Subject: Driverless floor scrubber-dryer for municipal car parks

Dear design office,

Our parking authority cleans 60 covered car parks and halls at night and can't fill the shifts. We want a driverless scrubber-dryer that wets, scrubs and dries the floor in one pass. The framework contract, shared with other towns, covers about 200 machines a year.

It should carry 42 litres of clean water and take back as much, travel at 1 m/s, and run for 2 hours on a 24 V battery at an average draw of 900 W. The scrubbed strip must be at least 380 mm wide. Ramps rise 5 percent, floors are wet and gritty, and the air is between 5 and 40 °C.

It passes service doors with 1,000 mm clear width and parks in bays 1,250 mm long. Attendants must see over it, so 1,350 mm is the greatest height. Dry mass: 180 kg at most.

It works near late customers, pillars and open stair edges. It must slow down for obstacles, stop on touch and stop short of edges. Its stop functions must follow ISO 13849. Catching a pillar at the rear must not wreck it.

Attendants empty and rinse it, change the brush and take off the drying unit for cleaning, all without tools. Spares are tendered again every four years, so please use catalogue parts where you can.

Bids above €19,000 a machine will not win. You build cleaning machines in small series. We understand that no single tool may cost more than €25,000, and that your deburring tumbler takes nothing longer than 300 mm.

Kind regards,
Head of Operations, Municipal Parking Authority

**Design reasoning**

**What the brief comes down to**

With 42 litres aboard, a 165 kg machine weighs 207 kg. A 5 percent ramp then asks 207 × 9.81 × 0.05 = 102 N. Rolling at 2 percent adds 41 N, and a 13 kg drying unit dragging at a friction of 0.7 adds 89 N. The drive must therefore push about 230 N at 1 m/s.

**Design decisions**

1. **Two tanks, one above the other.** Clean water sits low and dirty water in a hinged upper tier. Side by side, a second 42-litre tank 500 mm high and 520 mm wide would add about 160 mm of length, plus its walls. That takes the 1,093 mm machine past the 1,250 mm bay.

2. **The lower body is the clean tank.** At the sill each flank is 95 mm thick, from the bay at 170 mm to the skin at 265 mm. A separate cover of 4 mm with a 5 mm gap would take a tenth of the water's width. The body is one rotomoulded HDPE piece with 5 mm walls around a bay for battery, brush and lifts.

3. **Tools that suit 200 a year.** Lower body, recovery tank, upper shell and bumper are rotomoulded; nose and apron are vacuum formed in ABS. Injection moulds of this size would break the tool limit, so only small trims are injection moulded. The frame is laser-cut and bent S235: a 5 mm chassis plate on 30 × 30 × 2 mm rails.

4. **One steered, driven front wheel.** Driving the two rear wheels behind a steered front one would put more weight on driven wheels and grip better, but needs a second traction motor, reducer, brake and controller. The price aim decides for one unit.
   - Traction: a 400 W motor gives 1.27 N m × 25 × 0.92 = 29 N m, or 29 / 0.08 = 362 N at the 160 mm wheel. At 3,000 rpm that is 1.0 m/s.
   - Steering: even with half the weight on the 50 mm wide wheel, turning on the spot takes about 1,015 N × 0.8 × 0.0125 m = 10 N m. The servo gives 30 N m through 40 × 75/20 = 150:1.
   - A crossed roller bearing, 120 mm across, carries the unit under a 6 mm bridge.

5. **One disc brush, loaded by its own deck.** Two small discs leave a seam unless staggered, and need two drives. One 430 mm brush covers the strip.
   - Deck and brush weigh about 18 kg. At a friction of 0.5 and a mean radius of 165 mm, that asks 177 × 0.5 × 0.165 = 15 N m; the gearmotor gives 24 N m.
   - Four parallel links of 160 mm swing from 9 degrees one way to 9 the other and lift the deck 50 mm. The actuator gives 750 N against 177 N.
   - Its pin runs on in a 34 mm slot, so the deck floats. The lower end switch stops it 21 mm into the slot. The deck can sink that far as bristles wear, and rise 13 mm over a ramp's crest.

6. **A drying unit that gives way.** A rigid squeegee would pass a pillar's knock into the frame. This one swings 30 degrees each way on two 6004 bearings. On the floor its drag brings it back as the machine drives on; raised, springs centre it.
   - It rolls 2 degrees each way, so both tips follow the floor. Castors set its height.
   - Guard rollers lead its ends past walls. If it still hooks a post, the beam pulls out of slots that are open to the rear.
   - Two star knobs hold it, so it comes off by hand.

7. **A recovery tank stiffened against its fan.** The sealed fan draws 10.8 kPa; on a top of about 0.16 m² that is 1.7 kN. Three grooves all round and a 40 mm deep rib across the top stiffen the tank. The lid's foam is 10 mm thick in a 6 mm gap, so it can follow 4 mm of sinking. Whether the top sinks less, warm and after years of suction, must be calculated before release. A level switch ends the run at 42 litres, and a float ball guards the fan if that fails.

8. **An upper tier meant to stay where it is left.** Two gas springs with holding valves bear 2 × 680 N × 0.223 m = 303 N m when shut. The tier with a full tank is estimated at 285 N m, a margin of only 6 percent that is to be tested, and that 5 °C all but uses up. Drained, it asks 285 − 42 × 9.81 × 0.349 = 141 N m, so the springs push it up with 162 N m; they must be matched to the drained tier. A lock must keep the tier shut until those 42 litres are drained. The polyethylene shell grows more than its steel base plate, so its eight screws slide at least 3 mm each way in slots that point at the middle. 25 K move the farthest one about 1.7 mm.

9. **See first, touch second.** Lidar and ultrasonic sensors slow the robot to 0.15 m/s near obstacles. From there it should stop in 14 mm, within the bumper's 20 mm of travel. Two range finders look at the floor 0.8 m ahead of the drive wheel, against an estimated wet stop of 0.55 m from full speed. A 5 percent descent takes 0.49 m/s² off the braking and would stretch these stops to 36 mm and 1.2 m, so the robot descends at 0.07 m/s near obstacles and 0.6 m/s elsewhere, which makes them 8 mm and 0.43 m. Its map marks the ramps, so that it slows before it reaches them. All these stops are braking alone: on the level, bumper and switch leave 20 − 14 − 2 = 4 mm, or 27 ms, for controller and brake to respond. If they take longer, the 0.15 m/s must come down. At a touch or an edge, a two-channel safety controller stops the drive; at the stop button it drops two contactors in series, and it reads both back.

**Power and bought parts**

- A 24 V, 100 Ah battery holds 2,400 Wh, and aged to 80 percent still 24 × 100 × 0.8 = 1,920 Wh; 900 W for 2 hours takes 1,800 Wh. One of 80 Ah would have only 7 percent in hand when new, and would miss 2 hours as it ages.
- Its eight cells, each about 130 × 37 × 200 mm, stand in two rows of four. They take 260 × 148 mm of the 270 × 170 mm case, whose height of 350 mm leaves room above them for the protection. It weighs about 25 kg.
- Motors, reducers, actuators, fan, sensors, motor controllers and the 200 mm rear wheels are bought; a control board of our own joins them. Bearings 6004, 22 mm panel devices and 38 mm hoses are catalogue sizes.

**Cables and hoses**

- The drive unit's leads wind one and a quarter turns round the steering axis, which take up its 180 degrees.
- Leads to the upper tier cross beside its hinge in a loop. Screen and switch panel have loops that let them come out from outside.
- The suction hose hangs free between tier and squeegee, since it must follow the swing.

**Making**

- Steel frame: laser, brake, jig drilling, then welding and paint. Loose cut pieces such as wheel guard, beam carrier and switch panel are tumbled; those over 300 mm, such as the squeegee's straps, have their edges brushed.
- Rotomoulded tanks and bumper: brass inserts are pressed hot into blind sockets. The upper shell takes rivet nuts, in holes drilled in a jig once it has shrunk.
- Camera housing, sensor shade and float cage: sintered nylon, as their shapes would need costly slides in a mould.

**Assembly and service**

1. Weld and paint the frame.
2. Hang in the squeegee's rocker, then deck and links.
3. Build the drive unit into the bridge; set the steering gears' backlash and ream the servo bracket's dowel holes.
4. Fit battery and controls, with the isolator open.
5. Lower the body on and bolt it down; add tap, valve and stub axles.
6. Fit sensors, nose, apron and bumper.
7. Build the upper tier, plug its leads through its three openings, close them, and hinge it on.
8. Screw on the gas springs' feet through the wheel arches, then fit the rear wheels.
9. Twist on the brush, hang on the squeegee and set its pitch.

For service, the brush twists off, the debris tray lifts out, and a hose drains the dirty tank. The strainer's screw-off bowl drains the clean one.

**Check against the brief**

| Target | Verdict |
|---|---|
| 42 L clean, 42 L dirty | 42 L each by estimate, the clean with nothing in hand, and a litre of it stays in the lip until that has its drain; to be tested by filling |
| 1 m/s | Met, 1.0 m/s; 0.6 m/s down ramps |
| 2 h at 900 W, 24 V | Met when new, 2.7 h; not shown with the battery aged to 80 percent, as 2.1 h leave 7 percent and cold takes some: the cells' capacity at 5 °C must be worked in; the average draw is to be tested |
| Strip of 380 mm | Met, 430 mm |
| 5 percent ramps | Drive force met, 362 N against 230 N; wet grip to be tested |
| 5 to 40 °C | Shell's growth allowed for; whole machine to be tested |
| Wet, gritty floors | Not shown; seals and protection classes of the drives near the floor must be settled |
| Door of 1,000 mm | Met, 862 mm over the guard rollers |
| Bay of 1,250 mm | Met, 1,093 mm from bumper to wing screws |
| Height of 1,350 mm | Met, 1,197 mm over the screen's screws |
| 180 kg dry | 165 kg by estimate; to be weighed with all changes |
| Slow for obstacles, stop on touch and before edges | Provided ahead, on the level and down ramps, if the response times allow, to be tested; missed in reverse, until sensors look for obstacles and edges there, for someone lying on the floor, until a low scanner is in, and for a touch at the sides or the squeegee, where nothing senses contact; contact strips there must stop the drive, the squeegee's on a plug that parts as its beam pulls out, and the route keeps its rollers off walls |
| ISO 13849 | Two-channel circuit provided; performance level to be proven |
| Pillar at the rear | Swing and pull-out provided; to be tested |
| Daily work without tools | Provided; twisting off the brush against its unbraked motor is to be tested |
| Catalogue spares | Met for bearings 6004, hoses and panel devices; missed for the control board, whose drawings and program therefore go with the spares' tender; brush, traction motor, lift actuators and slewing bearing need special features, which narrow their supply |
| €19,000 | Not costed, which must be done before we bid; served by the single drive, rotomoulding and vacuum forming, but the 100 Ah battery adds to it, and scanner, rear sensors and contact strips will |
| €25,000 a tool | Not costed; served by the same moulding choices, but toolmakers' prices are needed before release |
| 300 mm tumbler | Met; longer pieces are brushed |

I accept these weak spots, save where a change is named:

- Once the battery has aged below 1,800 / 2,400 = 75 percent, or sooner in the cold, it misses 2 hours and has to be renewed.
- 42 litres over 2 hours is 0.35 L/min; wetter scrubbing means refills.
- The bumper can't stop the robot from 1 m/s; it relies on the sensors to slow it first. So a safety-rated scanner must join the safety controller, low enough to see someone lying on the floor, whom the lidar at 0.6 m overlooks; it costs money and a reshaped front, for which the bay leaves 157 mm.
- With the upper tier open and its tank full, the machine tips at an estimated 9 degrees, so that tank is drained first, which the tier's lock must ensure.
- The brake of a dead machine is released by a lever under the upper tier. With its tools up it then rolls off down a ramp, so the release must sit at the handle and brake when let go.
- About a litre of clean water is estimated to stay in the lower body's hollow front lip when the tank runs dry, so the lip needs a drain of its own to the tap, which isn't in the model yet.

Besides what the decisions and the table leave open, four things still have to be worked out: how the tier's lock tells an empty tank, how the front makes room for the scanner, how the contact strips are fixed and wired, and how a pull at the handle reaches the brake on the turning drive unit. None of the four is in the model that follows, nor are the rear sensors and the lip's drain, and we won't release it until they all are.

design.py (build123d, millimetres) builds the pieces and their assembly, and ends with product, the parts list, where each made piece names the folder of its shop programs. Part 1 of 6:

FILE: design.py
"""Autonomous floor scrubber-dryer. The nose points to -y, +x is its left, the origin lies under the rear axle."""
import functools
import math

from build123d import *


def sind(angle):
    return math.sin(math.radians(angle))


def cosd(angle):
    return math.cos(math.radians(angle))


def tand(angle):
    return math.tan(math.radians(angle))


def ring(radius, count, start=0):
    """Points evenly spaced on a circle."""
    return [(radius * cosd(start + 360 * k / count), radius * sind(start + 360 * k / count)) for k in range(count)]


SIDES = (-1, 1)
UP, DOWN, FORE, AFT, LEFT, RIGHT = (0, 0, 1), (0, 0, -1), (0, -1, 0), (0, 1, 0), (1, 0, 0), (-1, 0, 0)
STANDING = (Align.CENTER, Align.CENTER, Align.MIN)
HANGING = (Align.CENTER, Align.CENTER, Align.MAX)
PITCH = {3: 0.5, 4: 0.7, 5: 0.8, 6: 1, 8: 1.25, 16: 2}
CLEAR = {3: 3.4, 4: 4.5, 5: 5.5, 6: 6.6, 8: 9}
INSERT_D, INSERT_L, SOCKET_L = {5: 6, 6: 7, 8: 9}, 12, 14  # brass inserts are pressed hot into blind sockets, which core pins form in the rotomoulded walls
RIVET_D, RIVET_L, RIVET_HEAD_D, RIVET_HEAD = 7, 17, 10, 2  # closed rivet nuts M5, set in holes that a jig drills after moulding
RIM, RIM_CORNER_R, RIM_HOLE_D, RIM_FOAM_T = 24, 12, 6, 3  # covers lap their openings by a rim, and squeeze its foam down to the rivet nuts' heads
CLINCH_D = 5.4  # for self-clinching nuts M4
PILOT_D = 2.7  # for 3.5 mm tapping screws
GLUE = 0.3
BARB, CATCH_L, CATCH_T, CATCH_W = 0.8, 9, 1.4, 6  # snap catches of the trims
DRAFT, TRIM_WALL, GATE_LAND = 1, 2, (6, 1, 2)  # of the small injection mouldings; gates are cut off at a land on the underside
CATCH_PLAY = 0.7  # for the scatter of a rotomoulded wall; sealant under the lip takes it up
LEAD_IN = 0.5

# ---------------------------------------------------------------- lower body, which is the clean-water tank
FLANK_X, WAIST_X = 265, 245  # the flanks stand proud of the waist by the band's bevel
SILL_Z, SEAM_Z, HOOD_Z, TOP_Z = 180, 680, 686, 1188
TAIL_Y, BULGE_Y, FACET_Y = 160, 195, 90
BLEND, TANK_BLEND, TANK_WALL, ARCH_R = 8, 10, 5, 112
BAND_RAKE, BAND_DIP, BAND_W, BAND_KNEE_R = 21, 12, 37, 80
BAND_SEAM_Y, BAND_FRONT_Y, BAND_FRONT_Z = -307, -562, 392  # the band's inner edge at the seam and at the front corners
CREST_Y, CREST_R = -717, 266  # the band runs on round the nose as a hollow lip, which ties the two flanks together
LIP_Y, LIP_Z, LIP_FLARE, LIP_DIP = -747, 296, 38, 9  # its front, its underside there, its bevel from the dipped crest's axis, and the underside's fall
CORNER_Y, CORNER_ANGLE, CORNER_W = -583, 50, 36  # the flanks end in corner facets, on which the apron lies
TOE_Y, TOE_L, TOE_Z = -570, 30, 186  # the sill steps up over the bumper's ends
LEDGE_Z, LEDGE_RISE = 418, 32
GRIP_Y, GRIP_R, GRIP_DEPTH = -128, 90, 8  # finger scoops under the seam
WELL_X, WELL_REAR_Y, WELL_R, WELL_DRAFT = 170, 108, 22, 1.5  # bay for the battery and the lifts, at the sill; it widens upward to free the mould's core
WELL_FRONT_Y, WELL_BOW_R, WELL_CORNER_R = -694, 256, 4
DIMPLE_R, DIMPLE_DEPTH = 40, 5  # in the tank's top, under the shell's screws
TANK_BOLTS = [(s * 215, y) for s in SIDES for y in (-520, -220, 125)]
OUTLET, CLEAN_LEVEL = (219, -145, SILL_Z), (-448, 232)  # tap and strainer hang under the left sill; the switch tells when the tank runs dry
BOSS_HOLE_D, BOSS_D, BOSS_H, HALF_INCH, HALF_INCH_PITCH = 25, 42, 8, 20.96, 1.814  # spin-weld bosses G1/2 to ISO 228
FILLER, FILLER_D = (-70, TAIL_Y, 515), 40  # the tank holds 42 litres up to it
SIGHT_PORTS, SIGHT_D, SIGHT_HOLE_D = [(70, BULGE_Y, 240), (70, TAIL_Y, 540)], 12, 18

# ---------------------------------------------------------------- upper shell
HOOD_WALL, HOOD_FLANGE = 4, 34
HOOD_NOSE_Y, HOOD_BOW_R, HOOD_CORNER_R = -686, 330, 110
HOOD_LEAN, HOOD_TUMBLE = 8, 0.8  # degrees by which its front and its flanks lean in
OVERHANG, OVERHANG_Z0, OVERHANG_Z1 = 38, 1010, 1180
BACK_FLAT = 3  # taken off the overhang, for the shell to lie on while its window is routed
CREASE_Z, CREASE_RISE, CREASE_NOSE_Y = 1150, 5.5, -630  # its height over the rear axle, its slope and its front
ROOF_PITCH, BROW_PITCH = 48, 56  # the roof's chamfer from upright, at the sides and in front
NOTCH_X, NOTCH_Y, NOTCH_R, NOTCH_DEPTH, NOTCH_DIP = 52, -502, 12, 9, 20  # wedge notches in the brow beside the camera
WINDOW_Z, WINDOW_W, WINDOW_H, WINDOW_R, WINDOW_Y, BEZEL = 800, 162, 98, 16, -648, 5
BEZEL_LIP, BEZEL_FLARE = 1.4, 4  # the reveal opens outward
SPEAKER_X, SPEAKER_Z, SPEAKER_HOLE_D, SPEAKER_D = 132, 924, 50, 36
AERIAL_Y, AERIAL_Z = -425, 1083
CAMERA_REAR_Y, CAMERA_FRONT, CAMERA_TILT, CAMERA_TAPER = -520, (-614, 1181), 8, 7
CAMERA_W, CAMERA_H, CAMERA_R, CAMERA_FOOT_W, CAMERA_BLEND = 60, 56, 17, 38, 3.5  # a round head on a narrower foot
CAMERA_PANE, CAMERA_RECESS, CAMERA_RECESS_AT = (48, 42, 13), (24, 7, 3), (0, -30)
CAMERA_WALL, CAMERA_FACE_T = 2.4, 6
CAMERA_SCREWS, CAMERA_LEAD, CAMERA_WAY_D = [(s * 10, -550) for s in SIDES], (0, -566), 10
CAMERA_SOLE, CAMERA_SOLE_R = [(19, -47), (17, -21), (26, -4), (19, 63)], [3, 10, 30, 2]  # half the outline of its gasket
CAMERA_FOAM_T, CAMERA_GAP = 5, 3  # the housing's bosses stand on the brow, and its rim on a foam gasket
HOOD_CENTRE_Y = -180  # the shell's screws slide in slots that point at this middle, so it grows freely and stays centred
HOOD_SCREWS = [(s * x, y) for s in SIDES for x, y in ((110, -643), (215, -567), (223, HOOD_CENTRE_Y), (223, 110))]
HOOD_FLOAT, HOOD_SLOT_W, SLIDE_D, SLIDE_T, SLIDE_PLAY = 3, 11, 20, 1.5, 0.2  # 25 K move the farthest screw 1.7 mm
LID_Y, LID_W, LID_L, LID_T, LID_R, LID_GAP = -120, 276, 226, 12, 24, 2
LID_HINGE_X, LEAF_T, LEAF_SCREWS = 80, 1.5, [(s * 14, 15) for s in SIDES]
LID_GRIP, LID_GRIP_SIZE, LID_GRIP_DEPTH = (0, LID_L / 2 - 38), (96, 46), 9.5
PULL_Y, PULL_W, PULL_T, PULL_SCREW_X = LID_GRIP[1] + 16, 24, 2, 54
SCREEN_Y, SCREEN_CASE, SCREEN_T, SCREEN_DEPTH = 100, (171, 101), 4, 32
SCREEN_SIZE = (SCREEN_CASE[0] + 4, SCREEN_CASE[1] + 3)  # its opening, with room for the moulding's scatter
SERVICE_AT, SERVICE_SIZE, SERVICE_T = (WAIST_X, -396, 850), (156, 226), 4  # opening in the left flank, for the computer's plugs and for changing the fan
PANEL_X, PANEL_Z, PANEL_SIZE, PANEL_T = -135, 795, (100, 110), 2  # the switch panel comes off the rear wall with its devices
PANEL = {"Stop button": (-25, -28), "Release button": (25, -28), "Charge socket": (-25, 28), "Key switch": (25, 28)}  # across and down from its middle
VENT_D, VENTS = 11, [(20 * k, z) for k in range(-2, 3) for z in (770, 790, 810, 830)]  # cooling holes in the rear wall
PANEL_HOLE_D = 22.3  # for 22 mm panel devices to IEC 60947-5-1
HANDLE_X, HANDLE_Z, HANDLE_REACH, HANDLE_D, HANDLE_R = 190, 920, 72, 16, 36
HANDLE_PLATE = (410, 80, 2)  # spreads its load over the wall

# ---------------------------------------------------------------- nose, apron and bumper
COVER_WALL, COVER_GAP = 3, 1.5
NOSE_Y, NOSE_X, NOSE_FOOT_Z, NOSE_BOW_R, NOSE_CORNER_R = -722, 243, 360, 275, 60
NOSE_LEAN, NOSE_DRAFT = 3.4, 1.3
SHELF_Z, NOSE_TOP_Z = 566, 679
RIM_SCOOP_R, RIM_SCOOP_DEPTH, RIM_SCOOP_DIP = 70, 6, 30  # in the shelf's rim, before the lidar
SCOOP_Y, SCOOP_Z, FRONT_SONAR_Z = -707, 484, 503
SLOT_CORNER_Y, SLOT_ANGLE, NICHE_X, NICHE_Y = -534, 21, 58, -560
SLOT_SCREW_X, SLOT_SCREW_Z, NOSE_SCREW_Z = 216, 580, 392
HATCH_Y, HATCH_W, HATCH_L = -418, 360, 150  # opens the nose's top over the controls
OBLONG_X, OBLONG_Z, OBLONG_W, OBLONG_H = -158, 644, 90, 30
LIDAR_Y, LIDAR_D, LIDAR_TOP_Z, LIDAR_SCREWS = -648, 106, 641, ring(35, 4, 45)
PODS, POD_L, POD_H, POD_DEPTH, POD_SCREW = [(-452, 642), (-472, 462)], 120, 38, 34, 44
POD_WALL, POD_DRAFT, POD_SEAL = 2.5, 4, 0.1  # they sit on a film of sealant
EYE_D, EYE_X, SONAR_BOX = 13, 11, (44, 20, 14)
LAMP_X, LAMP_Z, LAMP_L, LAMP_H, LAMP_R, LAMP_DIP, LAMP_PROUD = 192, 417, 158, 24, 7, 9, 5
APRON_Y, APRON_LEAN = -706, 8  # its foot in the middle; from there it leans out to the lip
APRON_SCREW_AT, APRON_SCREW_Z, APRON_MIDDLE_Z = 21, (197, 278), 210  # its screws: along the corner facets, and their heights there and in the middle
APRON_TOP = [(0, 298), (190, 307), (230, 312), (266, 318)]  # half its upper edge, which is routed to the lip's underside
APRON_STOCK = 0.15  # the screws' heads bear on the high spots of the formed sheet's free side
APRON_HOLE_D = 6.4  # for M5, with room for the tank's scatter
CLEAT_T, CLEAT_W = 4, 14  # tabs and bar that take the covers' screws
DOCK_SLOT_X, DOCK_SLOT_Z, DOCK_SLOT_W, DOCK_SLOT_H = -58, 215, 16, 34
BUMPER_END_Y, BUMPER_Z0, BUMPER_Z1, BUMPER_TUCK = -600, 122, 184, 16
BUMPER_R, BUMPER_BOW_R = 7, 304
BUMPER_SEAT_Y, BUMPER_WALL = -672, 3.5
BUMPER_TRAVEL = 20  # lidar and sonars slow it to 0.15 m/s near an obstacle, from which it stops in 14 mm, and to 0.07 m/s down a ramp, from which it takes 8 mm
BUMPER_Y = LIP_Y - BUMPER_TRAVEL - 3  # it has the lip's bow, and still leads the lip when it is pushed right in
GUIDE_X, GUIDE_Z, GUIDE_Y0, GUIDE_Y1, GUIDE_D, GUIDE_T = 124, 146, -622, -562, 16, 3
SHOE_W, SHOE_T, SHOE_TOE_Y, SHOE_SCREW_Y, SHOE_SCREW_Z, SHOE_HOLE_D = 50, 5, -704, -692, 166, 12
BUMPER_SPRING_D, BUMPER_WIRE, BUMPER_SPRING_FREE = 21, 1.8, 55
FLAG_D, FLAG_T, SWITCH_X, SWITCH_Y, SWITCH_GAP = 50, 3, GUIDE_X + 21, GUIDE_Y1 + 5, 2.5  # the flag leaves its switch within 2 mm
SENSOR_HOLE_D = 8.4  # for sensors M8 x 1 to IEC 60947-5-2, set between two nuts

# ---------------------------------------------------------------- chassis and rear wheels
WHEEL_R, WHEEL_W, WHEEL_X, SPOKES = 100, 45, 212, 6
BEARING_BORE, BEARING_D, BEARING_W, BEARING_GAP = 20, 42, 12, 12  # bearings 6004
PLATE_T, PLATE_X, PLATE_REAR_Y = 5, 230, 170
UNDER_Z = SILL_Z - PLATE_T
VALANCE_Z, VALANCES = 130, [(-545, -348), (106, 158)]
RAIL, RAIL_WALL, RAIL_X, RAIL_Y0, RAIL_Y1 = 30, 2, 180, -600, 165
HANGER_T, HANGER_X = 10, RAIL_X + RAIL / 2
DROP_SENSOR, SWITCH_WAY, WAY_D = (152, -633), (148, -495), 20
DUCT_AT, DUCT_D, DUCT_WALL, STUB_D, STUB_H = (112, -443), 56, 1.5, 40, 30  # leads the damp exhaust past the controls to the floor
WASHER_D, WASHER_T, LOCK_T = 34, 3, 0.8
LUG_T, LUG_R = 6, 11

# ---------------------------------------------------------------- steered drive wheel
STEER_Y, DRIVE_R, DRIVE_W, DRIVE_SHAFT_D = -608, 80, 50, 25
BRIDGE_Z, BRIDGE_T, BRIDGE_X, BRIDGE_FRONT_Y, BRIDGE_REAR_Y = 215, 6, 126, -644, -478
SLEW_BORE, SLEW_SPLIT, SLEW_D, SLEW_H = 55, 86, 120, 15
SLEW_INNER_SCREWS, SLEW_OUTER_SCREWS = ring(32.5, 8, 22.5), ring(52.5, 8, 22.5)
SPIGOT_D, SPIGOT_L, SLEW_RELIEF = SLEW_BORE - 0.04, 4, 2  # gear and reducer centre in the inner ring, which runs clear of the bridge
DOWEL_D, DOWEL_L, DOWEL_PLAY, SLEW_DOWEL_X, SERVO_FOOT_X = 5, 12, 0.02, 52.5, 72  # dowels hold the gears' centre distance; those of the servo's bracket are reamed through both pieces, with the backlash set
DOWEL_SLOT_L = 7  # the slewing ring's second dowel sits in a slot that points at the first
MODULE, GEAR_TEETH, PINION_TEETH, BACKLASH = 2, 75, 20, 0.12
GEAR_Z, GEAR_W, PINION_W, PINION_BORE = 229, 14, 16, 14
PINION_Y = STEER_Y + MODULE * (GEAR_TEETH + PINION_TEETH) / 2
PINION_KEY, HUB_KEY = (5, 9.3), (6, 12.8)  # keyways to DIN 6885: width, and reach from the axis
STEER_STOP_R, STEER_STOP_ANGLE, STOP_PIN_D, GEAR_PIN_D, PRESS = 66, 100, 10, 6, 0.03
SHROUD_R, SHROUD_H, SHROUD_T, SHROUD_SCREW_X = 82, 26, 2, 91
SERVO_Z, SERVO_SCREWS, SERVO_FEET = 253, ring(26, 4, 45), [(s * SERVO_FOOT_X, t * 17) for s in SIDES for t in SIDES]
MOTOR_PILOT_D, MOTOR_SHAFT_D, MOTOR_SCREWS = 70, 19, ring(45, 4, 45)
LAY_X, SPUR_RATIO, TRACTION_RATIO = 48, 3, 25
TABLE_X, TABLE_Z, TABLE_T, SLOT_BAR_Y = 146, 556, 2, -554
LEG_X, LEG_Y, LEG_W, LEG_T, LEG_FOOT_L, LEG_FEET = 132, -580, 80, 5, 34, [(24, s * 18) for s in SIDES]

# ---------------------------------------------------------------- guard of the drive wheel
GUARD_Y, GUARD_T, GUARD_LUG_W, GUARD_SCREWS = -85, 2, 22, [(0, z) for z in (176, 189)]
GUARD_FACE_X, GUARD_SPLAY, GUARD_CHEEK_X, GUARD_DEPTH = 13, 22, 33, 31  # a bright channel wraps the wheel's front
GUARD_TOE_Z, GUARD_CHEEK_Z, GUARD_TOP_Z, GUARD_SWEEP_R = 70, 102, 196, 12  # its face runs on down as a toe
GUARD_SLOT, GUARD_SLOT_SIZE = (4, 106), (20, 5)

# ---------------------------------------------------------------- brush deck
DECK_Y, BRUSH_D, PAN_R, PAN_Z, PAN_T, PAN_RIM_Z, PAN_CORNER_R = -284, 430, 222, 68, 2, 26, 10
SKIRT_T, SKIRT_Z0, SKIRT_Z1, SKIRT_STRAP_Z, SKIRT_STRAP_H = 2, 3, 54, 42, 18
SKIRT_SLITS, SLIT_W, SLIT_Z = 48, 2, 30  # a fringe, which folds aside as the bristles wear
SKIRT_SCREW_ANGLES = (4, 74, 145, 215, 286, 356)  # from the joint at the back
BRUSH_TOP_Z, BRUSH_SHAFT_D, HUB_Z0, HUB_Z1, BRUSH_LUG_R = 50, 20, 38, 64, 45
PILOT_R, DETENT_Z, DETENT_ANGLES = 28, -6, (60, 180, 300)  # three sprung balls in the hub's pilot keep the bayonet shut
PLUNGER_L, PLUNGER_BALL_D, PLUNGER_STROKE, PLUNGER_SET = 14, 3.5, 1, 0.2
GEARBOX_SCREWS, NOZZLE_Y, NOZZLE_D = ring(50, 4, 45), -84, 12
MAST_X, MAST_T, LINK_L, LINK_ANGLE, LINK_Z = 75, 5, 160, 9, (205, 285)
TOWER_Y = DECK_Y + LINK_L * cosd(LINK_ANGLE)
TOWER_Z = [z + LINK_L * sind(LINK_ANGLE) for z in LINK_Z]
TOWER_WEB_Y, DECK_LIFT = -100, 50
PIVOT_D, PIVOT_L, PIVOT_THREAD, PIVOT_PLAY, BUSH_D, BUSH_FLANGE = 10, 8, 10, 0.5, 12, 1
ACTUATOR_L, ACTUATOR_PIN_D, FORK_W, CLEVIS_L, CLEVIS_ROOT = 250, 8, 20, 45, 3  # pin to pin as the load just reaches the floor
LOST_MOTION, SLOT_LAND = 20, 9  # the rod runs on into a slot, so that deck and squeegee ride on the floor by their weight
DECK_LOST_MOTION = 34  # the end switch stops the pin 21 mm into this slot, for the bristles' wear; the rest lets the deck rise over a ramp's crest
DECK_PIN = (0, -185, 122)

# ---------------------------------------------------------------- squeegee
ROCKER_Y, ROCKER_Z, ROCKER_X, ROCKER_D, ROCKER_T = -100, 132, 125, 22, 8
LEVER_X, LEVER_L, LEVER_LEAD, SQUEEGEE_LIFT = 115, 180, 15, 8
SWING_Y, SWING, SWING_D, SWING_BORE, SWING_FLANGE = -24, 30, 20, 23, 1.5
SWING_TUBE_D, SWING_GAP, SWING_COLLAR_D, SWING_COLLAR = 50, 8, 24, 3  # the arm swings on ball bearings, so that its springs centre the raised squeegee
SWING_SEAT_D, SWING_SEAT_L, SWING_SHOULDER_D, SWING_SHOULDER = BEARING_D - 0.02, 2 * BEARING_W + SWING_GAP, 37, 2  # seat N7 for two sealed bearings 6004
SWING_TUBE_L = SWING_SHOULDER + SWING_SEAT_L
ARM_Z, ARM_T, ARM_X = 118, 8, 36
SWING_STOP_D, SWING_STOP_L, SWING_STOP_ARM = 14, 26, 55  # the arm's edges meet the stops this far from its pin
ROCKER_POST, ARM_POST, POST_H, POST_STEP, POST_GROOVE_D = (96, -76), (20, 95), 19, 5, 9  # a spring hooks into the lower groove on the arm, the upper on the rocker
CENTRING_D, CENTRING_WIRE, CENTRING_COILS = 20, 2.5, 47  # 6.6 N m a radian, against 2.7 of the raised squeegee's weight; 96 N and 630 MPa in a hook at the stop
CENTRING_FREE = (CENTRING_COILS + 1) * CENTRING_WIRE + 2 * CENTRING_D  # close wound; lengths are over the hooks
BLOCK_Y, BLOCK_W, BLOCK_L, BLOCK_H, BLOCK_Z = 155, 70, 70, 40, ARM_Z - ARM_T / 2  # the block rocks on a pin along the arm, so both tips follow the floor
ROLL, ROLL_SHANK_D, ROLL_SHANK_L, ROLL_STOP_X, ROLL_STOP_D, ROLL_STOP_L = 2, 25, 36, 28, 6, 24  # two dowels meet the arm's top at this angle
TILT, TILT_Y, TILT_Z, TILT_ARM = 3, 210, 106, 40  # the carrier is clamped to the block at the pitch that lays tips and middle down alike
CARRIER_T, CARRIER_BEND_R, CARRIER_PLAY = 5, 6.5, 0.04
BEAM_Z, BEAM_T, BEAM_WALL, BEAM_FOOT_Z = 72, 4, 5, 22
FRONT_ARC, REAR_ARC = (-205, 455, 56), (-146, 442, 61)  # centre y, radius under the blade, half angle
BLADE_T, BLADE_H, STRAP_T, STRAP_H, STRAP_Z = 3, 56, 2, 24, 40
STRAP_SCREW_ANGLES = (-52, -26, 0, 26, 52)
FLAP_ANGLES = (53.5, 60.2)  # on the front and the rear arc: flaps shut the ends of the suction channel
ROLLER, ROLLER_D, ROLLER_H, ROLLER_BORE = (383, 74), 96, 16, 12
CASTOR, CASTOR_BOLTS, KNOB_Z, KNOB_THREAD = (264, 266), [(262, 188), (292, 165)], 98, 14
CASTOR_R, CASTOR_W, CASTOR_TRAIL, CASTOR_CROWN_Z, CASTOR_H = 20, 16, 15, 48, 58  # they swivel clear of the blade, whichever way their stems are turned
BEAM_KNOB, PORT_Y, PORT_D, PORT_H = (85, 266), 274, 38, 45  # port for a hose of 38 mm bore

# ---------------------------------------------------------------- battery, controls, hinge and recovery tank
BATTERY_Y, BATTERY = 15, (270, 170, 350)
TIE_ROD_X, TIE_ROD_Y, TIE_ROD_L, CRADLE_T = 152, 65, 380, 2
TRAY_Z, TRAY_X, TRAY_Y0, TRAY_Y1 = 422, 144, -410, -112
TONGUE_X0, TONGUE_X1, TONGUE_Y = -136, 80, -475
TRAY_FEET = [(s * 157, y) for s in SIDES for y in (TRAY_Y0 + 55, TRAY_Y1 - 55)]
CABLE_POSTS, CABLE_POST_Z, CABLE_POST_TOP_Z, HOOD_SWITCH_X = [(-1, TRAY_Y0 + 20), (1, TRAY_Y0 + 20), (1, TRAY_Y1 - 20)], 385, 655, 159
HOOD_SWITCH_D, HOOD_SWITCH_HOLE_D, HOOD_SWITCH_GAP = 12, 12.5, 4  # switch M12 x 1 to IEC 60947-5-2; its range covers the tier's rise and fall on the polyethylene body
BOARD_AT, BOARD_L, BOARD_W, BOARD_T, BOARD_R, BOARD_LIFT = (-58, -172), 150, 100, 1.6, 3, 10
BOARD_HOLES = [(s * (BOARD_L / 2 - 5), t * (BOARD_W / 2 - 5)) for s in SIDES for t in SIDES]
SOCKETS = {**{name: (-54 + 13.5 * k, -42) for k, name in enumerate(("sonar 1", "sonar 2", "sonar 3", "sonar 4", "sonar 5", "dock", "lamp 1", "lamp 2", "valve"))},
           **{name: (-67, -24 + 16 * k) for k, name in enumerate(("dirty level", "clean level", "bumper signal", "edge signal"))},
           **{name: (-54 + 13.5 * k, 42) for k, name in enumerate(("key", "stop signal", "computer", "drives", "enable", "converter"))},
           "supply": (46, 42), "safety supply": (67, 30), "back off": (-10, 33), "lock signal": (-40, -32),
           "deck lift": (67, -14), "lift supply": (67, 0), "squeegee lift": (67, 14)}
# cased units on the tray: place, case (length, width, height), half the distance of their screws, fins, plugs
UNITS = {"Traction drive": ((-68, -373), (100, 66, 38), 56, 8, 6), "Steering drive": ((68, -373), (100, 66, 30), 56, 8, 4),
         "Motor controller": ((-68, -303), (100, 66, 44), 56, 8, 4), "Converter": ((68, -303), (100, 66, 28), 56, 8, 3),
         "Bus bar": ((0, -247), (200, 26, 22), 108, 0, 10), "Main fuse": ((90, -140), (58, 30, 30), 36, 0, 2), "Safety controller": ((-72, -443), (100, 56, 40), 56, 0, 7),
         **{f"Contactor {k}": (at, (58, 44, 62), 36, 0, 3) for k, at in enumerate(((90, -200), (36, -443)), 1)}}
PLUG_H, PLUG_SET, TERMINAL = 6, 9, (90, -55, 14)
TRAY_WAY = (32, -172)
ISOLATOR_X, ISOLATOR, ISOLATOR_SCREW_X, ISOLATOR_FOOT, ISOLATOR_POLE = 76, (52, 40, 55), 34, 4, (14, -26, 43)  # on the battery's bar
BASE_T = 4
BASE_Z = HOOD_Z - BASE_T
HINGE_Y, HINGE_Z, HINGE_X, HINGE_BOLT_Z, HINGE_BOLT_X, HOOD_OPEN = 184, 664, (-145, 175), (626, 656), (-62, -26), 55
STAY_X, STAY_LUG_H = 151, 22
STAY_FOOT, STAY_HEAD = (10, SILL_Z + STAY_LUG_H), (-40, BASE_Z - STAY_LUG_H)
PADS = [(s * 215, y) for s in SIDES for y in (-270, 60)]
DIRTY_W, DIRTY_FRONT_Y, DIRTY_REAR_Y, DIRTY_TOP_Z, DIRTY_R, DIRTY_BEVEL, DIRTY_WALL = 410, -365, 35, 1170, 100, 24, 5
BEARER_W, BEARER_H, BEARER_X, BEARER_Y0, BEARER_Y1 = 20, 40, 150, -345, 120
DIRTY_Y, DIRTY_FLOOR_Z = (DIRTY_FRONT_Y + DIRTY_REAR_Y) / 2, HOOD_Z + BEARER_H
HOOP_Z, HOOP_R, HOOP_DEPTH = (800, 880, 960), 30, 14  # grooves all round stiffen it against the suction
RIB_Y, RIB_R, RIB_DEPTH, RIB_FLARE, RIB_ARCH_R = -287, 13, 40, 8, 2000  # a rib sunk across its top carries the lid's seat; it is arched, to draw to both sides
GUTTER_W, GUTTER_FALL, GUTTER_DEPTH, GUTTER_FLANK, SUMP_L = 62, 8, 36, 30, 80  # in its floor; it falls to a level sump at the drain
DIRTY_BOLTS = [(s * BEARER_X, DIRTY_Y + y) for s in SIDES for y in (-120, -20, 80)]
WEEP_HOLES, WEEP_D = [(s * 203, 90) for s in SIDES], 10  # in the base plate, clear of the bay
AIR_SLOT, AIR_SLOTS = (22, 6), [(s * (60 + 12 * k), -615) for s in SIDES for k in range(5)]  # cooling air enters over the lidar's shelf and leaves at the rear
MOUTH_W, MOUTH_L, GASKET_W = 208, 174, 12
BASKET_X, BASKET_Y, BASKET_L, BASKET_SIDE, BASKET_EAR, BASKET_PLAY, BASKET_T = 110, LID_Y + 30, 90, 82, 20, 1.5, 1
FOAM_T, GASKET_T = 6, 4  # the foam gaskets, free and squeezed
LID_FOAM_T = 10  # in a gap of 6: it follows its seat as the suction draws that down
COLLAR_W, COLLAR_T, COLLAR_H = 26, 20, TOP_Z - HOOD_WALL - DIRTY_TOP_Z  # the collar between tank and roof, free and squeezed
COLLAR_SCREWS, SPACER_D = [(s * (LID_W / 2 + LID_GAP + COLLAR_W / 2), t * 70) for s in SIDES for t in SIDES], 10
INLET_Z, PIPE_D, GROMMET_D = 1110, 38, 46
DRAIN_Z, DRAIN_HOLE_D, DRAIN_THREAD, DRAIN_PITCH, DRAIN_TAIL_Y = 730, 48, 41.91, 2.309, TAIL_Y + 30  # G1 1/4 to ISO 228
HOSE_D, HOSE_X, HOSE_Y, HOSE_BEND_R, HOSE_CLIP, CLIP_REACH = 44, 228, 234, 42, (120, 1112), 36  # 0.8 m of hose, clipped above the water line
DIRTY_LEVEL = (70, 1025)  # the switch ends the run at 42 litres, while the float is still 40 mm short of its seat
BEAD = 1.5  # on a pipe behind its grommet
FAN_Z, FAN_PORT_D, FAN_SCREWS, FAN_OUTLET, FAN_OUTLET_L = 1090, 44, ring(84, 3, 30), (58, DIRTY_FRONT_Y - 28), 100
FLOAT_D, FLOAT_Y, FLOAT_Z, FLOAT_RISE = 46, DIRTY_FRONT_Y + 70, 1008, 60
HOOD_UNITS = {"Computer": ((-40, -450), (200, 130, 62), 108, 14, 10), "Router": ((-100, -562), (58, 80, 26), 36, 0, 3)}
DEPTH_Y, DEPTH_FEET = -611, [(s * 30, -590) for s in SIDES]
SHADE_DEPTH, SHADE_T = 27, 2
EDGE_AT, EDGE_DIP, EDGE_SPLAY = (63, 26, 1), 45, 10  # two range finders behind the front pane watch the floor 0.8 m ahead of the drive wheel
EDGE_D, EDGE_L, SLEEVE_D, SLEEVE_L = 18, 50, 26, 34  # sensors M18 x 1 to IEC 60947-5-2
TRUNK_AT, TRUNK_D, TRUNK_COLLAR = (-60, 75), 60, 20  # its collar keeps water on the base plate out of the bay


# ---------------------------------------------------------------- sketching aids
def inset(points, widths):
    """An anticlockwise polygon with each side moved inward by its own width."""
    sides = []
    for a, b, width in zip(points, points[1:] + points[:1], widths):
        along = (Vector(*b) - Vector(*a)).normalized()
        sides.append((Vector(*a) + Vector(-along.Y, along.X) * width, along))
    return [tuple(q + e * ((p - q).cross(d).Z / e.cross(d).Z))[:2] for (p, d), (q, e) in zip(sides[-1:] + sides, sides)]


def both_sides(points):
    """A left half outline, completed by its mirror image."""
    return [*points, *[(-x, y) for x, y in reversed(points) if x]]


def rounded(points, radii=0):
    """A polygon with one radius for all its corners, or one for each."""
    with BuildSketch(mode=Mode.PRIVATE) as sketch:
        Polygon(*points, align=None)
        for point, radius in zip(points, radii if isinstance(radii, list) else [radii] * len(points)):
            if radius:
                fillet(sketch.vertices().sort_by_distance((*point, 0))[0], radius)
    face = sketch.sketch.face()
    return face if face.normal_at().Z > 0 else -face


def bowed(half, nose, bow, corner, tail, radii=()):
    """A plan with a bowed front and round front corners; tail lists the further corners of its left half."""
    centre = Vector(0, nose + bow)
    hub = Vector(half - corner, centre.Y - math.sqrt((bow - corner) ** 2 - (half - corner) ** 2))
    touch = centre + (hub - centre).normalized() * bow
    with BuildSketch(mode=Mode.PRIVATE) as sketch:
        with BuildLine():
            Polyline(*both_sides([(half, hub.Y), *tail]))
            RadiusArc((-half, hub.Y), (-touch.X, touch.Y), -corner)
            ThreePointArc((-touch.X, touch.Y), (0, nose), touch)
            RadiusArc(touch, (half, hub.Y), -corner)
        make_face()
        for (x, y), radius in zip(tail, radii):
            if radius:
                fillet([sketch.vertices().sort_by_distance((s * x, y, 0))[0] for s in SIDES], radius)
    return sketch.sketch.face()


def grown(core, by):
    """A sharp-edged core grown on all sides, which rounds its edges by as much."""
    return core.solid().offset_3d([], by, kind=Kind.ARC)


def bent(points, thickness, radius):
    """The section of a bent sheet whose one face follows the points; the metal lies to their left."""
    far = inset([*points, (1e4, 1.3e4)], [thickness] * (len(points) + 1))[1:-2]
    ways = [(Vector(*b) - Vector(*a)).normalized() for a, b in zip(points, points[1:])]
    first, last = (tuple(Vector(*p) + Vector(-w.Y, w.X) * thickness)[:2] for p, w in ((points[0], ways[0]), (points[-1], ways[-1])))
    lefts = [a.cross(b).Z > 0 for a, b in zip(ways, ways[1:])]
    near_radii, far_radii = ([radius + thickness * (left == outer) for left in lefts] for outer in (True, False))
    return rounded([*points, last, *far[::-1], first], [0, *near_radii, 0, 0, *far_radii[::-1], 0])


def stepped(start, *steps, bore=0, edge=LEAD_IN):
    """The half section of a turned piece along z: (diameter, length) steps from start, with both ends chamfered."""
    points, z = [], start
    for d, length in steps:
        points += [(d / 2, z), (d / 2, z + length)]
        z += length
    if edge:
        (first, _), (last, _) = points[0], points[-1]
        points = [(first - edge, start), (first, start + edge), *points[1:-1], (last, z - edge), (last - edge, z)]
    r = bore / 2
    inside = [(r + edge, z), (r, z - edge), (r, start + edge), (r + edge, start)] if bore and edge else [(r, z), (r, start)]
    return Plane.XZ * rounded(points + inside)


def arc_strip(arc, offset, thickness, trim=0):
    """The plan of a strip rolled round one of the squeegee's arcs."""
    centre, radius, angle = arc
    with BuildSketch(mode=Mode.PRIVATE) as sketch:
        with Locations((0, centre)):
            Circle(radius + offset + thickness)
            Circle(radius + offset, mode=Mode.SUBTRACT)
        x, y = 900 * sind(angle - trim), centre + 900 * cosd(angle - trim)
        Polygon((0, centre), (x, y), (0, 900), (-x, y), align=None, mode=Mode.INTERSECT)
    return sketch.sketch.face()


def involute(teeth):
    """The outline of a spur gear of 20 degrees, with a tooth on +x."""
    pitch = MODULE * teeth / 2
    base, root, tip = pitch * cosd(20), pitch - 1.25 * MODULE, pitch + MODULE

    def flank(r, turn, side):
        roll = math.acos(min(base / r, 1))
        half = (math.pi * MODULE / 2 - BACKLASH) / (2 * pitch) + tand(20) - math.radians(20) - math.tan(roll) + roll
        return r * math.cos(turn + side * half), r * math.sin(turn + side * half)

    low, step = max(base, root), 2 * math.pi / teeth
    with BuildSketch(mode=Mode.PRIVATE) as sketch:
        with BuildLine():
            for turn in (k * step for k in range(teeth)):
                for side in SIDES:
                    ThreePointArc(flank(low, turn, side), flank((low + tip) / 2 - 0.3, turn, side), flank(tip, turn, side))
                    if low > root:
                        Line(flank(root, turn, side), flank(low, turn, side))
                RadiusArc(flank(tip, turn, -1), flank(tip, turn, 1), -tip)
                RadiusArc(flank(root, turn, 1), flank(root, turn + step, -1), -root)
        make_face()
    return sketch.sketch.face()


def facing(point, way, across=None):
    """The plane at a point whose z points that way."""
    return Plane(point, across or (AFT if abs(Vector(way).normalized().X) > 0.99 else Vector(LEFT) - Vector(way) * (Vector(way).X / Vector(way).length ** 2)), way)


def seat(body, point, way):
    """The tangent plane where a line through the point, coming from that side, first meets a body."""
    start = Vector(point) + Vector(way) * 1500
    spot, normal = min(body.find_intersection_points(Axis(start, -Vector(way))), key=lambda hit: (hit[0] - start).length)
    return facing(spot, normal, Vector(UP).cross(normal) if abs(normal.Z) < 0.5 else None)


def bores(holes, above=2):
    """Drills for holes given as (plane at the mouth, diameter, depth)."""
    return [Solid.make_cylinder(d / 2, depth + above, plane.offset(-depth)) for plane, d, depth in holes]


def insert_room(thread, wall=0):
    """An insert's blind socket under z = 0, or with a wall the boss that forms round its core pin."""
    r, blend = INSERT_D[thread] / 2 + wall, wall / 2
    with BuildPart(mode=Mode.PRIVATE) as room:
        with BuildSketch(Plane.XZ):
            with BuildLine():
                dome = RadiusArc((0, -SOCKET_L - r), (r, -SOCKET_L), -r)
                side = Line(dome @ 1, (r, -wall - blend))
                foot = [RadiusArc(side @ 1, (r + blend, -wall), blend) @ 1] if wall else []
                Polyline(*foot, (r + blend, 0), (0, 0), dome @ 0)
            make_face()
        revolve(axis=Axis.Z)
    return room.part


def moulded(body, inserts, depth=0):
    """A rotomoulded body with its inserts' sockets, depth under its skin."""
    with BuildPart(mode=Mode.PRIVATE) as piece:
        add(body(depth))
        add([plane.location * insert_room(thread, depth) for plane, thread in inserts], mode=Mode.SUBTRACT)
    return piece.part


def prisms(windows):
    """Cutters for routed windows given as (plane above the work, outline, depth)."""
    return [Solid.extrude(plane * outline, plane.z_dir * -depth) for plane, outline, depth in windows]


def oblong(width, height, radius):
    with BuildSketch(mode=Mode.PRIVATE) as sketch:
        SlotOverall(width, height) if 2 * radius >= height else RectangleRounded(width, height, radius)
    return sketch.sketch.face()


def catch(plane, foot=0):
    """A snap catch: a barb on a trim's wall, or on an arm whose foot reaches that far inward. The plane's origin lies on the trim's side at the shell's inner face; z points out of the shell, x out of that side."""
    barb = [(0, -4), (GLUE + BARB, -0.6), (GLUE + BARB, -0.1), (-CATCH_T, -0.1)]
    root = [(-CATCH_T, -CATCH_L), (-foot, -CATCH_L), (-foot, -CATCH_L - TRIM_WALL), (0, -CATCH_L - TRIM_WALL)] if foot else [(-CATCH_T, -CATCH_L)]
    return plane.location * Solid.extrude(Plane.XZ.offset(-CATCH_W / 2) * rounded(barb + root), (0, -CATCH_W, 0))


def scoop(point, out, edge, radius, depth):
    """A round cutter that lies across an edge and bites that deep into it at the point."""
    out = Vector(out).normalized()
    return Solid.make_cylinder(radius, 60, Plane(Vector(point) + out * (radius - depth), out, out.cross(Vector(edge))).offset(-30))


def dipped(y, z, angle=BAND_DIP):
    """The plane through (0, y, z) that falls toward the nose."""
    return Plane((0, y, z), (1, 0, 0), (0, -sind(angle), cosd(angle)))


# ---------------------------------------------------------------- outer bodies
KNEE_Y = (BAND_FRONT_Z - SEAM_Z - BAND_FRONT_Y * tand(BAND_DIP) + BAND_SEAM_Y / tand(BAND_RAKE)) / (1 / tand(BAND_RAKE) - tand(BAND_DIP))


def band_z(y):
    """The height of the band's upper edge before its knee."""
    return BAND_FRONT_Z + (y - BAND_FRONT_Y) * tand(BAND_DIP)


TANK_SIDE = [(LIP_Y - BAND_W, SILL_Z), (BULGE_Y, SILL_Z), (BULGE_Y, LEDGE_Z), (TAIL_Y, LEDGE_Z + LEDGE_RISE), (TAIL_Y, SEAM_Z),
             (BAND_SEAM_Y, SEAM_Z), (KNEE_Y, band_z(KNEE_Y)), (LIP_Y - BAND_W, band_z(LIP_Y - BAND_W))]
LIP_UNDER = dipped(LIP_Y, LIP_Z, LIP_DIP)


def corner(along, out=0):
    """A point of the plan on the left corner facet, or that far out from it."""
    way, normal = Vector(-cosd(CORNER_ANGLE), -sind(CORNER_ANGLE)), Vector(sind(CORNER_ANGLE), -cosd(CORNER_ANGLE))
    return tuple(Vector(FLANK_X - TANK_BLEND, CORNER_Y) + way * along + normal * (TANK_BLEND + out))[:2]


def under_lip():
    """The room under the lip and before the flanks, as it is cut from the lower body's core."""
    back, front = corner(-2 * CORNER_W, -TANK_BLEND), corner(CORNER_W, -TANK_BLEND)
    with BuildPart(mode=Mode.PRIVATE) as room:
        extrude(rounded(both_sides([(back[0], 2 * LIP_Y), back, front]), [0, 0, TANK_BLEND, TANK_BLEND, 0, 0]), amount=SEAM_Z)
        split(bisect_by=LIP_UNDER.offset(TANK_BLEND), keep=Keep.BOTTOM)
        fillet(room.faces().sort_by(Axis.Z)[-1].edges().sort_by(Axis.Y)[-5:], TANK_BLEND + COVER_WALL)
    return room.part


@functools.cache
def tank_core():
    waist = inset(TANK_SIDE, [TANK_BLEND] * 8)
    flank = inset(waist, [0, 18, 18, TAIL_Y - FACET_Y - TANK_BLEND, 0, BAND_W, BAND_W, 0])
    inner = rounded(waist, [0, 0, 0, 25, 0, 0, BAND_KNEE_R, 0])
    outer = rounded(flank, [0, 0, 0, 70, 0, 0, BAND_KNEE_R + BAND_W, 0])
    crest = dipped(CREST_Y, band_z(CREST_Y) - TANK_BLEND / cosd(BAND_DIP))
    with BuildPart(mode=Mode.PRIVATE) as core:
        extrude(Plane.YZ * inner, amount=WAIST_X + 3 - TANK_BLEND, both=True)
        for s in SIDES:
            loft([Plane.YZ.offset(s * (WAIST_X + 3 - TANK_BLEND)) * inner, Plane.YZ.offset(s * (FLANK_X - TANK_BLEND)) * outer], ruled=True)
        with BuildPart(mode=Mode.SUBTRACT), Locations(crest), Locations((0, CREST_R)):  # the lip's bevel
            Box(3 * FLANK_X, 2 * CREST_R, 4 * BAND_W, align=(Align.CENTER, Align.MAX, Align.CENTER))
            Cone(*[CREST_R - s * 2 * BAND_W * tand(LIP_FLARE) for s in SIDES], 4 * BAND_W, mode=Mode.SUBTRACT)
        add(under_lip(), mode=Mode.SUBTRACT)
        toe = [(TOE_Y + TOE_L, SILL_Z), (TOE_Y, TOE_Z), (LIP_Y, TOE_Z), (LIP_Y, SILL_Z)]
        extrude(Pos(0, 0, TANK_BLEND) * (Plane.YZ * rounded(toe, [0, 6 * TANK_BLEND, 0, 0])), amount=FLANK_X, both=True, mode=Mode.SUBTRACT)
        with Locations((0, 0, WHEEL_R)):
            Cylinder(ARCH_R + TANK_BLEND, 3 * FLANK_X, rotation=(0, 90, 0), mode=Mode.SUBTRACT)
        add([scoop((s * (FLANK_X - TANK_BLEND), GRIP_Y, SEAM_Z - TANK_BLEND), (s, 0, 1), AFT, GRIP_R, GRIP_DEPTH) for s in SIDES], mode=Mode.SUBTRACT)
        top = TANK_BLEND + (SEAM_Z - SILL_Z) * tand(WELL_DRAFT)
        bay = bowed(WELL_X + top, WELL_FRONT_Y - top, WELL_BOW_R + top, WELL_CORNER_R + top, [(WELL_X + top, WELL_REAR_Y + top)], [WELL_R + top])
        extrude(-(Plane.XY.offset(SEAM_Z) * bay), amount=SEAM_Z - SILL_Z, taper=WELL_DRAFT, mode=Mode.SUBTRACT)
        with Locations(*[facing((x, y, SEAM_Z + DIMPLE_R - DIMPLE_DEPTH), AFT, UP) for x, y in HOOD_SCREWS if y > BAND_SEAM_Y]):
            Sphere(DIMPLE_R + TANK_BLEND, mode=Mode.SUBTRACT)
    return core.part


@functools.cache
def tank_body(depth=0):
    """The lower body, depth under its skin: two bevelled flanks, a rear wall and the front lip round the bay."""
    return grown(tank_core(), TANK_BLEND - depth)

@functools.cache
def hood_body(depth=0):
    """The upper tier, depth under its skin: leaning front, bevelled flanks, rear overhang and chamfered roof."""

    def section(z):
        rise = z - HOOD_Z
        flank = FLANK_X - rise * tand(HOOD_TUMBLE)
        root = BAND_SEAM_Y + 5 + rise * tand(BAND_RAKE + 0.6)
        k = min(max((z - OVERHANG_Z0) / (OVERHANG_Z1 - OVERHANG_Z0), 0), 1)
        tail = TAIL_Y + OVERHANG * k * k * (3 - 2 * k)
        lean = OVERHANG * 6 * k * (1 - k) / (OVERHANG_Z1 - OVERHANG_Z0)
        step = flank - WAIST_X
        half = [(WAIST_X, -900), (WAIST_X, root), (flank, root + 2 * step), (flank, tail - TAIL_Y + FACET_Y), (flank - 20, tail), (0, tail), (0, -900)]
        corners = inset(half, [depth] * 4 + [depth * math.hypot(1, lean), 0, 0])[1:5]
        nose = HOOD_NOSE_Y + depth + rise * tand(HOOD_LEAN)
        return Plane.XY.offset(z) * bowed(WAIST_X - depth, nose, HOOD_BOW_R - depth, HOOD_CORNER_R - depth, corners, [8 + depth, 12 - depth, 60 - depth, 22 - depth])

    def slope(rise):
        run, brow = (depth / cosd(pitch) + rise * tand(pitch) for pitch in (ROOF_PITCH, BROW_PITCH))
        return dipped(0, CREASE_Z, CREASE_RISE).offset(rise) * bowed(WAIST_X - run, CREASE_NOSE_Y + brow, HOOD_BOW_R - run, HOOD_CORNER_R + 20 - run, [(WAIST_X - run, 500)])

    with BuildPart(mode=Mode.PRIVATE) as body:
        loft([section(HOOD_Z + depth * (k == 0) + k * (TOP_Z - HOOD_Z) / 15) for k in range(17)])
        fillet(body.edges().group_by(Axis.Z)[0], BLEND - depth)
        with BuildPart(mode=Mode.INTERSECT):
            loft([slope(-70), slope(100)], ruled=True)
            extrude(slope(-70), amount=600, dir=DOWN)
            split(bisect_by=Plane.XY.offset(TOP_Z - depth), keep=Keep.BOTTOM)
            split(bisect_by=Plane((0, TAIL_Y + OVERHANG - 18, TOP_Z), z_dir=(0, 1, 1)).offset(-depth), keep=Keep.BOTTOM)
            split(bisect_by=Plane((0, TAIL_Y + OVERHANG - BACK_FLAT - depth, 0), z_dir=AFT), keep=Keep.BOTTOM)
            add([scoop((s * NOTCH_X, NOTCH_Y, TOP_Z), dipped(0, 0, NOTCH_DIP).z_dir, LEFT, NOTCH_R + depth, NOTCH_DEPTH + depth) for s in SIDES], mode=Mode.SUBTRACT)
    return body.part


def slot_wall_y(x):
    return SLOT_CORNER_Y - (NOSE_X - 10 - abs(x)) * tand(SLOT_ANGLE)


@functools.cache
def nose_block(depth=0):
    """The nose's leaning wall, depth under its skin."""

    def section(rise):
        run = depth + rise * tand(NOSE_DRAFT)
        plane = dipped(NOSE_Y, NOSE_FOOT_Z, NOSE_DRAFT - NOSE_LEAN).offset(rise)
        return plane * bowed(NOSE_X - run, run, NOSE_BOW_R - run, NOSE_CORNER_R - run, [(NOSE_X - run, 520)])

    with BuildPart(mode=Mode.PRIVATE) as block:
        loft([section(-40), section(380)], ruled=True)
    return block.part


@functools.cache
def nose_core():
    slot = [(300, -800), (300, slot_wall_y(300)), (NICHE_X, slot_wall_y(NICHE_X)), (NICHE_X - 8, NICHE_Y)]
    slot = inset(both_sides(slot), [-BLEND] * 8)
    with BuildPart(mode=Mode.PRIVATE) as core:
        add(nose_block(BLEND))
        split(bisect_by=Plane.XY.offset(NOSE_TOP_Z - BLEND), keep=Keep.BOTTOM)
        with BuildPart(mode=Mode.SUBTRACT) as cutter:
            extrude(Plane.XY.offset(SHELF_Z - BLEND) * rounded(slot, [0, 0, 6, 16, 16, 6, 0, 0]), amount=200)
            foot = cutter.edges().group_by(Axis.Z)[0]
            fillet([e for e in foot if abs(e.center().X) < 290 and e.center().Y > -700], BLEND + 3)
    return core.part


@functools.cache
def nose_body(depth=0):
    """The nose, depth under its skin: lidar shelf, angled slot wall with its niche, and the scoop of the front sonar."""
    back, floor, brow = SCOOP_Y + depth, SCOOP_Z - depth * tand(28), SCOOP_Z + 22 + depth * tand(13.5)
    with BuildPart(mode=Mode.PRIVATE) as body:
        add(grown(nose_core(), BLEND - depth))
        with BuildSketch(Plane.YZ):
            add(rounded([(back, floor), (back, brow), (back - 40, brow + 78), (back - 40, floor - 40 * tand(34))], [3 + depth, 60 + depth, 0, 0]))
        extrude(amount=120, both=True, mode=Mode.SUBTRACT)
        add(scoop((0, LIDAR_Y - LIDAR_D / 2, SHELF_Z), dipped(0, 0, RIM_SCOOP_DIP).z_dir, LEFT, RIM_SCOOP_R + depth, RIM_SCOOP_DEPTH + depth), mode=Mode.SUBTRACT)
    return body.part


def apron_y(z, depth=0):
    """The apron's middle at a height, depth under its skin."""
    return APRON_Y + depth / cosd(APRON_LEAN) - (z - TOE_Z) * tand(APRON_LEAN)


@functools.cache
def apron_body(depth=0):
    """The apron, depth under its skin: flat ends on the corner facets, and between them one smooth bow that leans out to the lip."""
    out = COVER_WALL - depth

    def section(z):
        end, start = corner(-CORNER_W, out), corner(CORNER_W, out)
        handle = corner(CORNER_W + 4 / 3 * (start[1] - apron_y(z, depth)) / sind(CORNER_ANGLE), out)
        with BuildSketch(Plane.XY.offset(z), mode=Mode.PRIVATE) as plan:
            with BuildLine():
                Bezier(*both_sides([start, handle]))
                Polyline(*both_sides([start, end]))
            make_face()
        return plan.sketch.face()

    with BuildPart(mode=Mode.PRIVATE) as body:
        loft([section(TOE_Z - 30), section(LIP_Z + 50)], ruled=True)
    return body.part


BUMPER_INSIDE = [(0, -719), (60, -719), (98, BUMPER_SEAT_Y), (165, BUMPER_SEAT_Y), (242, BUMPER_END_Y + 4), (242, -500)]


@functools.cache
def bumper_body(depth=0):
    r, bow = BUMPER_R, BUMPER_BOW_R
    with BuildPart(mode=Mode.PRIVATE) as core:
        for z, tuck in ((BUMPER_Z0 + r, BUMPER_TUCK), (BUMPER_Z1 - r, 0)):
            with BuildSketch(Plane.XY.offset(z)), Locations((0, BUMPER_Y + tuck + bow)):
                Circle(bow - r)
        loft(ruled=True)
        split(bisect_by=Plane((0, BUMPER_END_Y - r, BUMPER_Z1), z_dir=(0, cosd(8), -sind(8))), keep=Keep.BOTTOM)
        hollow = both_sides(BUMPER_INSIDE[1:])
        extrude(rounded(inset(hollow, [-r] * 10), [30, 10, 30, 30, 0, 0, 30, 30, 10, 30]), amount=300, mode=Mode.SUBTRACT)
    return grown(core.part, r - depth)


def rib_section(radius):
    """A flared groove with a round floor, about the middle of the top rib's floor."""
    centre = DIRTY_TOP_Z - RIB_DEPTH + RIB_R
    apex, brim = centre - radius / sind(RIB_FLARE), DIRTY_TOP_Z + RIB_R
    half = (brim - apex) * tand(RIB_FLARE)
    return rounded([(RIB_Y, apex), (RIB_Y + half, brim), (RIB_Y - half, brim)], [radius, 0, 0])


@functools.cache
def recovery_body(depth=0):
    """The recovery tank, depth under its skin: round corners, three hoop grooves, a rib across its top and a gutter in its floor."""
    half, length = DIRTY_W / 2 - TANK_BLEND, DIRTY_REAR_Y - DIRTY_FRONT_Y - 2 * TANK_BLEND
    floor, top, rear = DIRTY_FLOOR_Z + TANK_BLEND, DIRTY_TOP_Z - TANK_BLEND, DIRTY_REAR_Y - TANK_BLEND

    def plan(z, out=0):
        return Pos(0, DIRTY_Y, z) * oblong(2 * (half + out), length + 2 * out, DIRTY_R - TANK_BLEND + out)

    with BuildPart(mode=Mode.PRIVATE) as core:
        extrude(plan(floor), amount=top - floor)
        for s in SIDES:
            split(bisect_by=Plane((s * (half - DIRTY_BEVEL), 0, top), z_dir=(s, 0, 1)), keep=Keep.BOTTOM)
        revolve(Plane.YZ * rib_section(RIB_R + TANK_BLEND), Axis((0, 0, DIRTY_TOP_Z - RIB_ARCH_R), AFT), mode=Mode.SUBTRACT)
        for z in HOOP_Z:
            path = plan(z, TANK_BLEND + HOOP_R - HOOP_DEPTH).outer_wire()
            sweep(Face(Wire.make_circle(HOOP_R + TANK_BLEND, Plane(path @ 0, UP, path % 0))), path, mode=Mode.SUBTRACT)
        with BuildPart():
            extrude(Plane.XZ.offset(-rear) * rounded(both_sides([(GUTTER_W / 2, floor - GUTTER_DEPTH), (GUTTER_W / 2 + (GUTTER_DEPTH + 2) / tand(GUTTER_FLANK), floor + 2)])), amount=length)
            split(bisect_by=dipped(rear - SUMP_L, floor - GUTTER_DEPTH, -GUTTER_FALL), keep=Keep.TOP)
    return grown(core.part, TANK_BLEND - depth)


# ---------------------------------------------------------------- holes and windows of the mouldings
def hinge_seats():
    return [facing((x + bolt, TAIL_Y, z), AFT) for x in HINGE_X for bolt in HINGE_BOLT_X for z in HINGE_BOLT_Z]


def tank_inserts():
    """Each insert of the lower body as (plane, thread)."""
    return ([(facing((x, y, SILL_Z), DOWN), 8) for x, y in TANK_BOLTS] + [(plane, 8) for plane in hinge_seats()]
            + [(plane, 5) for plane in corner_seats()])


def clean_seat():
    """The level switch's place on the bay's left wall."""
    y, z = CLEAN_LEVEL
    return facing((WELL_X + (z - SILL_Z) * tand(WELL_DRAFT), y, z), (-cosd(WELL_DRAFT), 0, sind(WELL_DRAFT)))


def tank_holes():
    ports = [(facing(OUTLET, DOWN), BOSS_HOLE_D), (clean_seat(), BOSS_HOLE_D), (facing(FILLER, AFT), FILLER_D), *[(facing(point, AFT), SIGHT_HOLE_D) for point in SIGHT_PORTS]]
    return [(plane, d, 14) for plane, d in ports]


def hood_plan(margin):
    return bowed(WAIST_X - margin, HOOD_NOSE_Y + margin, HOOD_BOW_R - margin, HOOD_CORNER_R - margin, [(WAIST_X - margin, TAIL_Y - margin)], [20])


def covered_openings():
    """Seat and size of the shell's openings for the screen, the service cover and the switch panel."""
    return [(facing((0, SCREEN_Y, TOP_Z), UP), SCREEN_SIZE), (facing(SERVICE_AT, LEFT), SERVICE_SIZE), (facing((PANEL_X, TAIL_Y, PANEL_Z), AFT), PANEL_SIZE)]


def rim_outline(size):
    return oblong(size[0] + 2 * RIM, size[1] + 2 * RIM, RIM_CORNER_R)


def rim_screws(size):
    """Eight screws round an opening, in the middle of its cover's rim."""
    return [(s * (size[0] + RIM) / 2, t * (size[1] + RIM) / 2) for s in (-1, 0, 1) for t in (-1, 0, 1) if s or t]
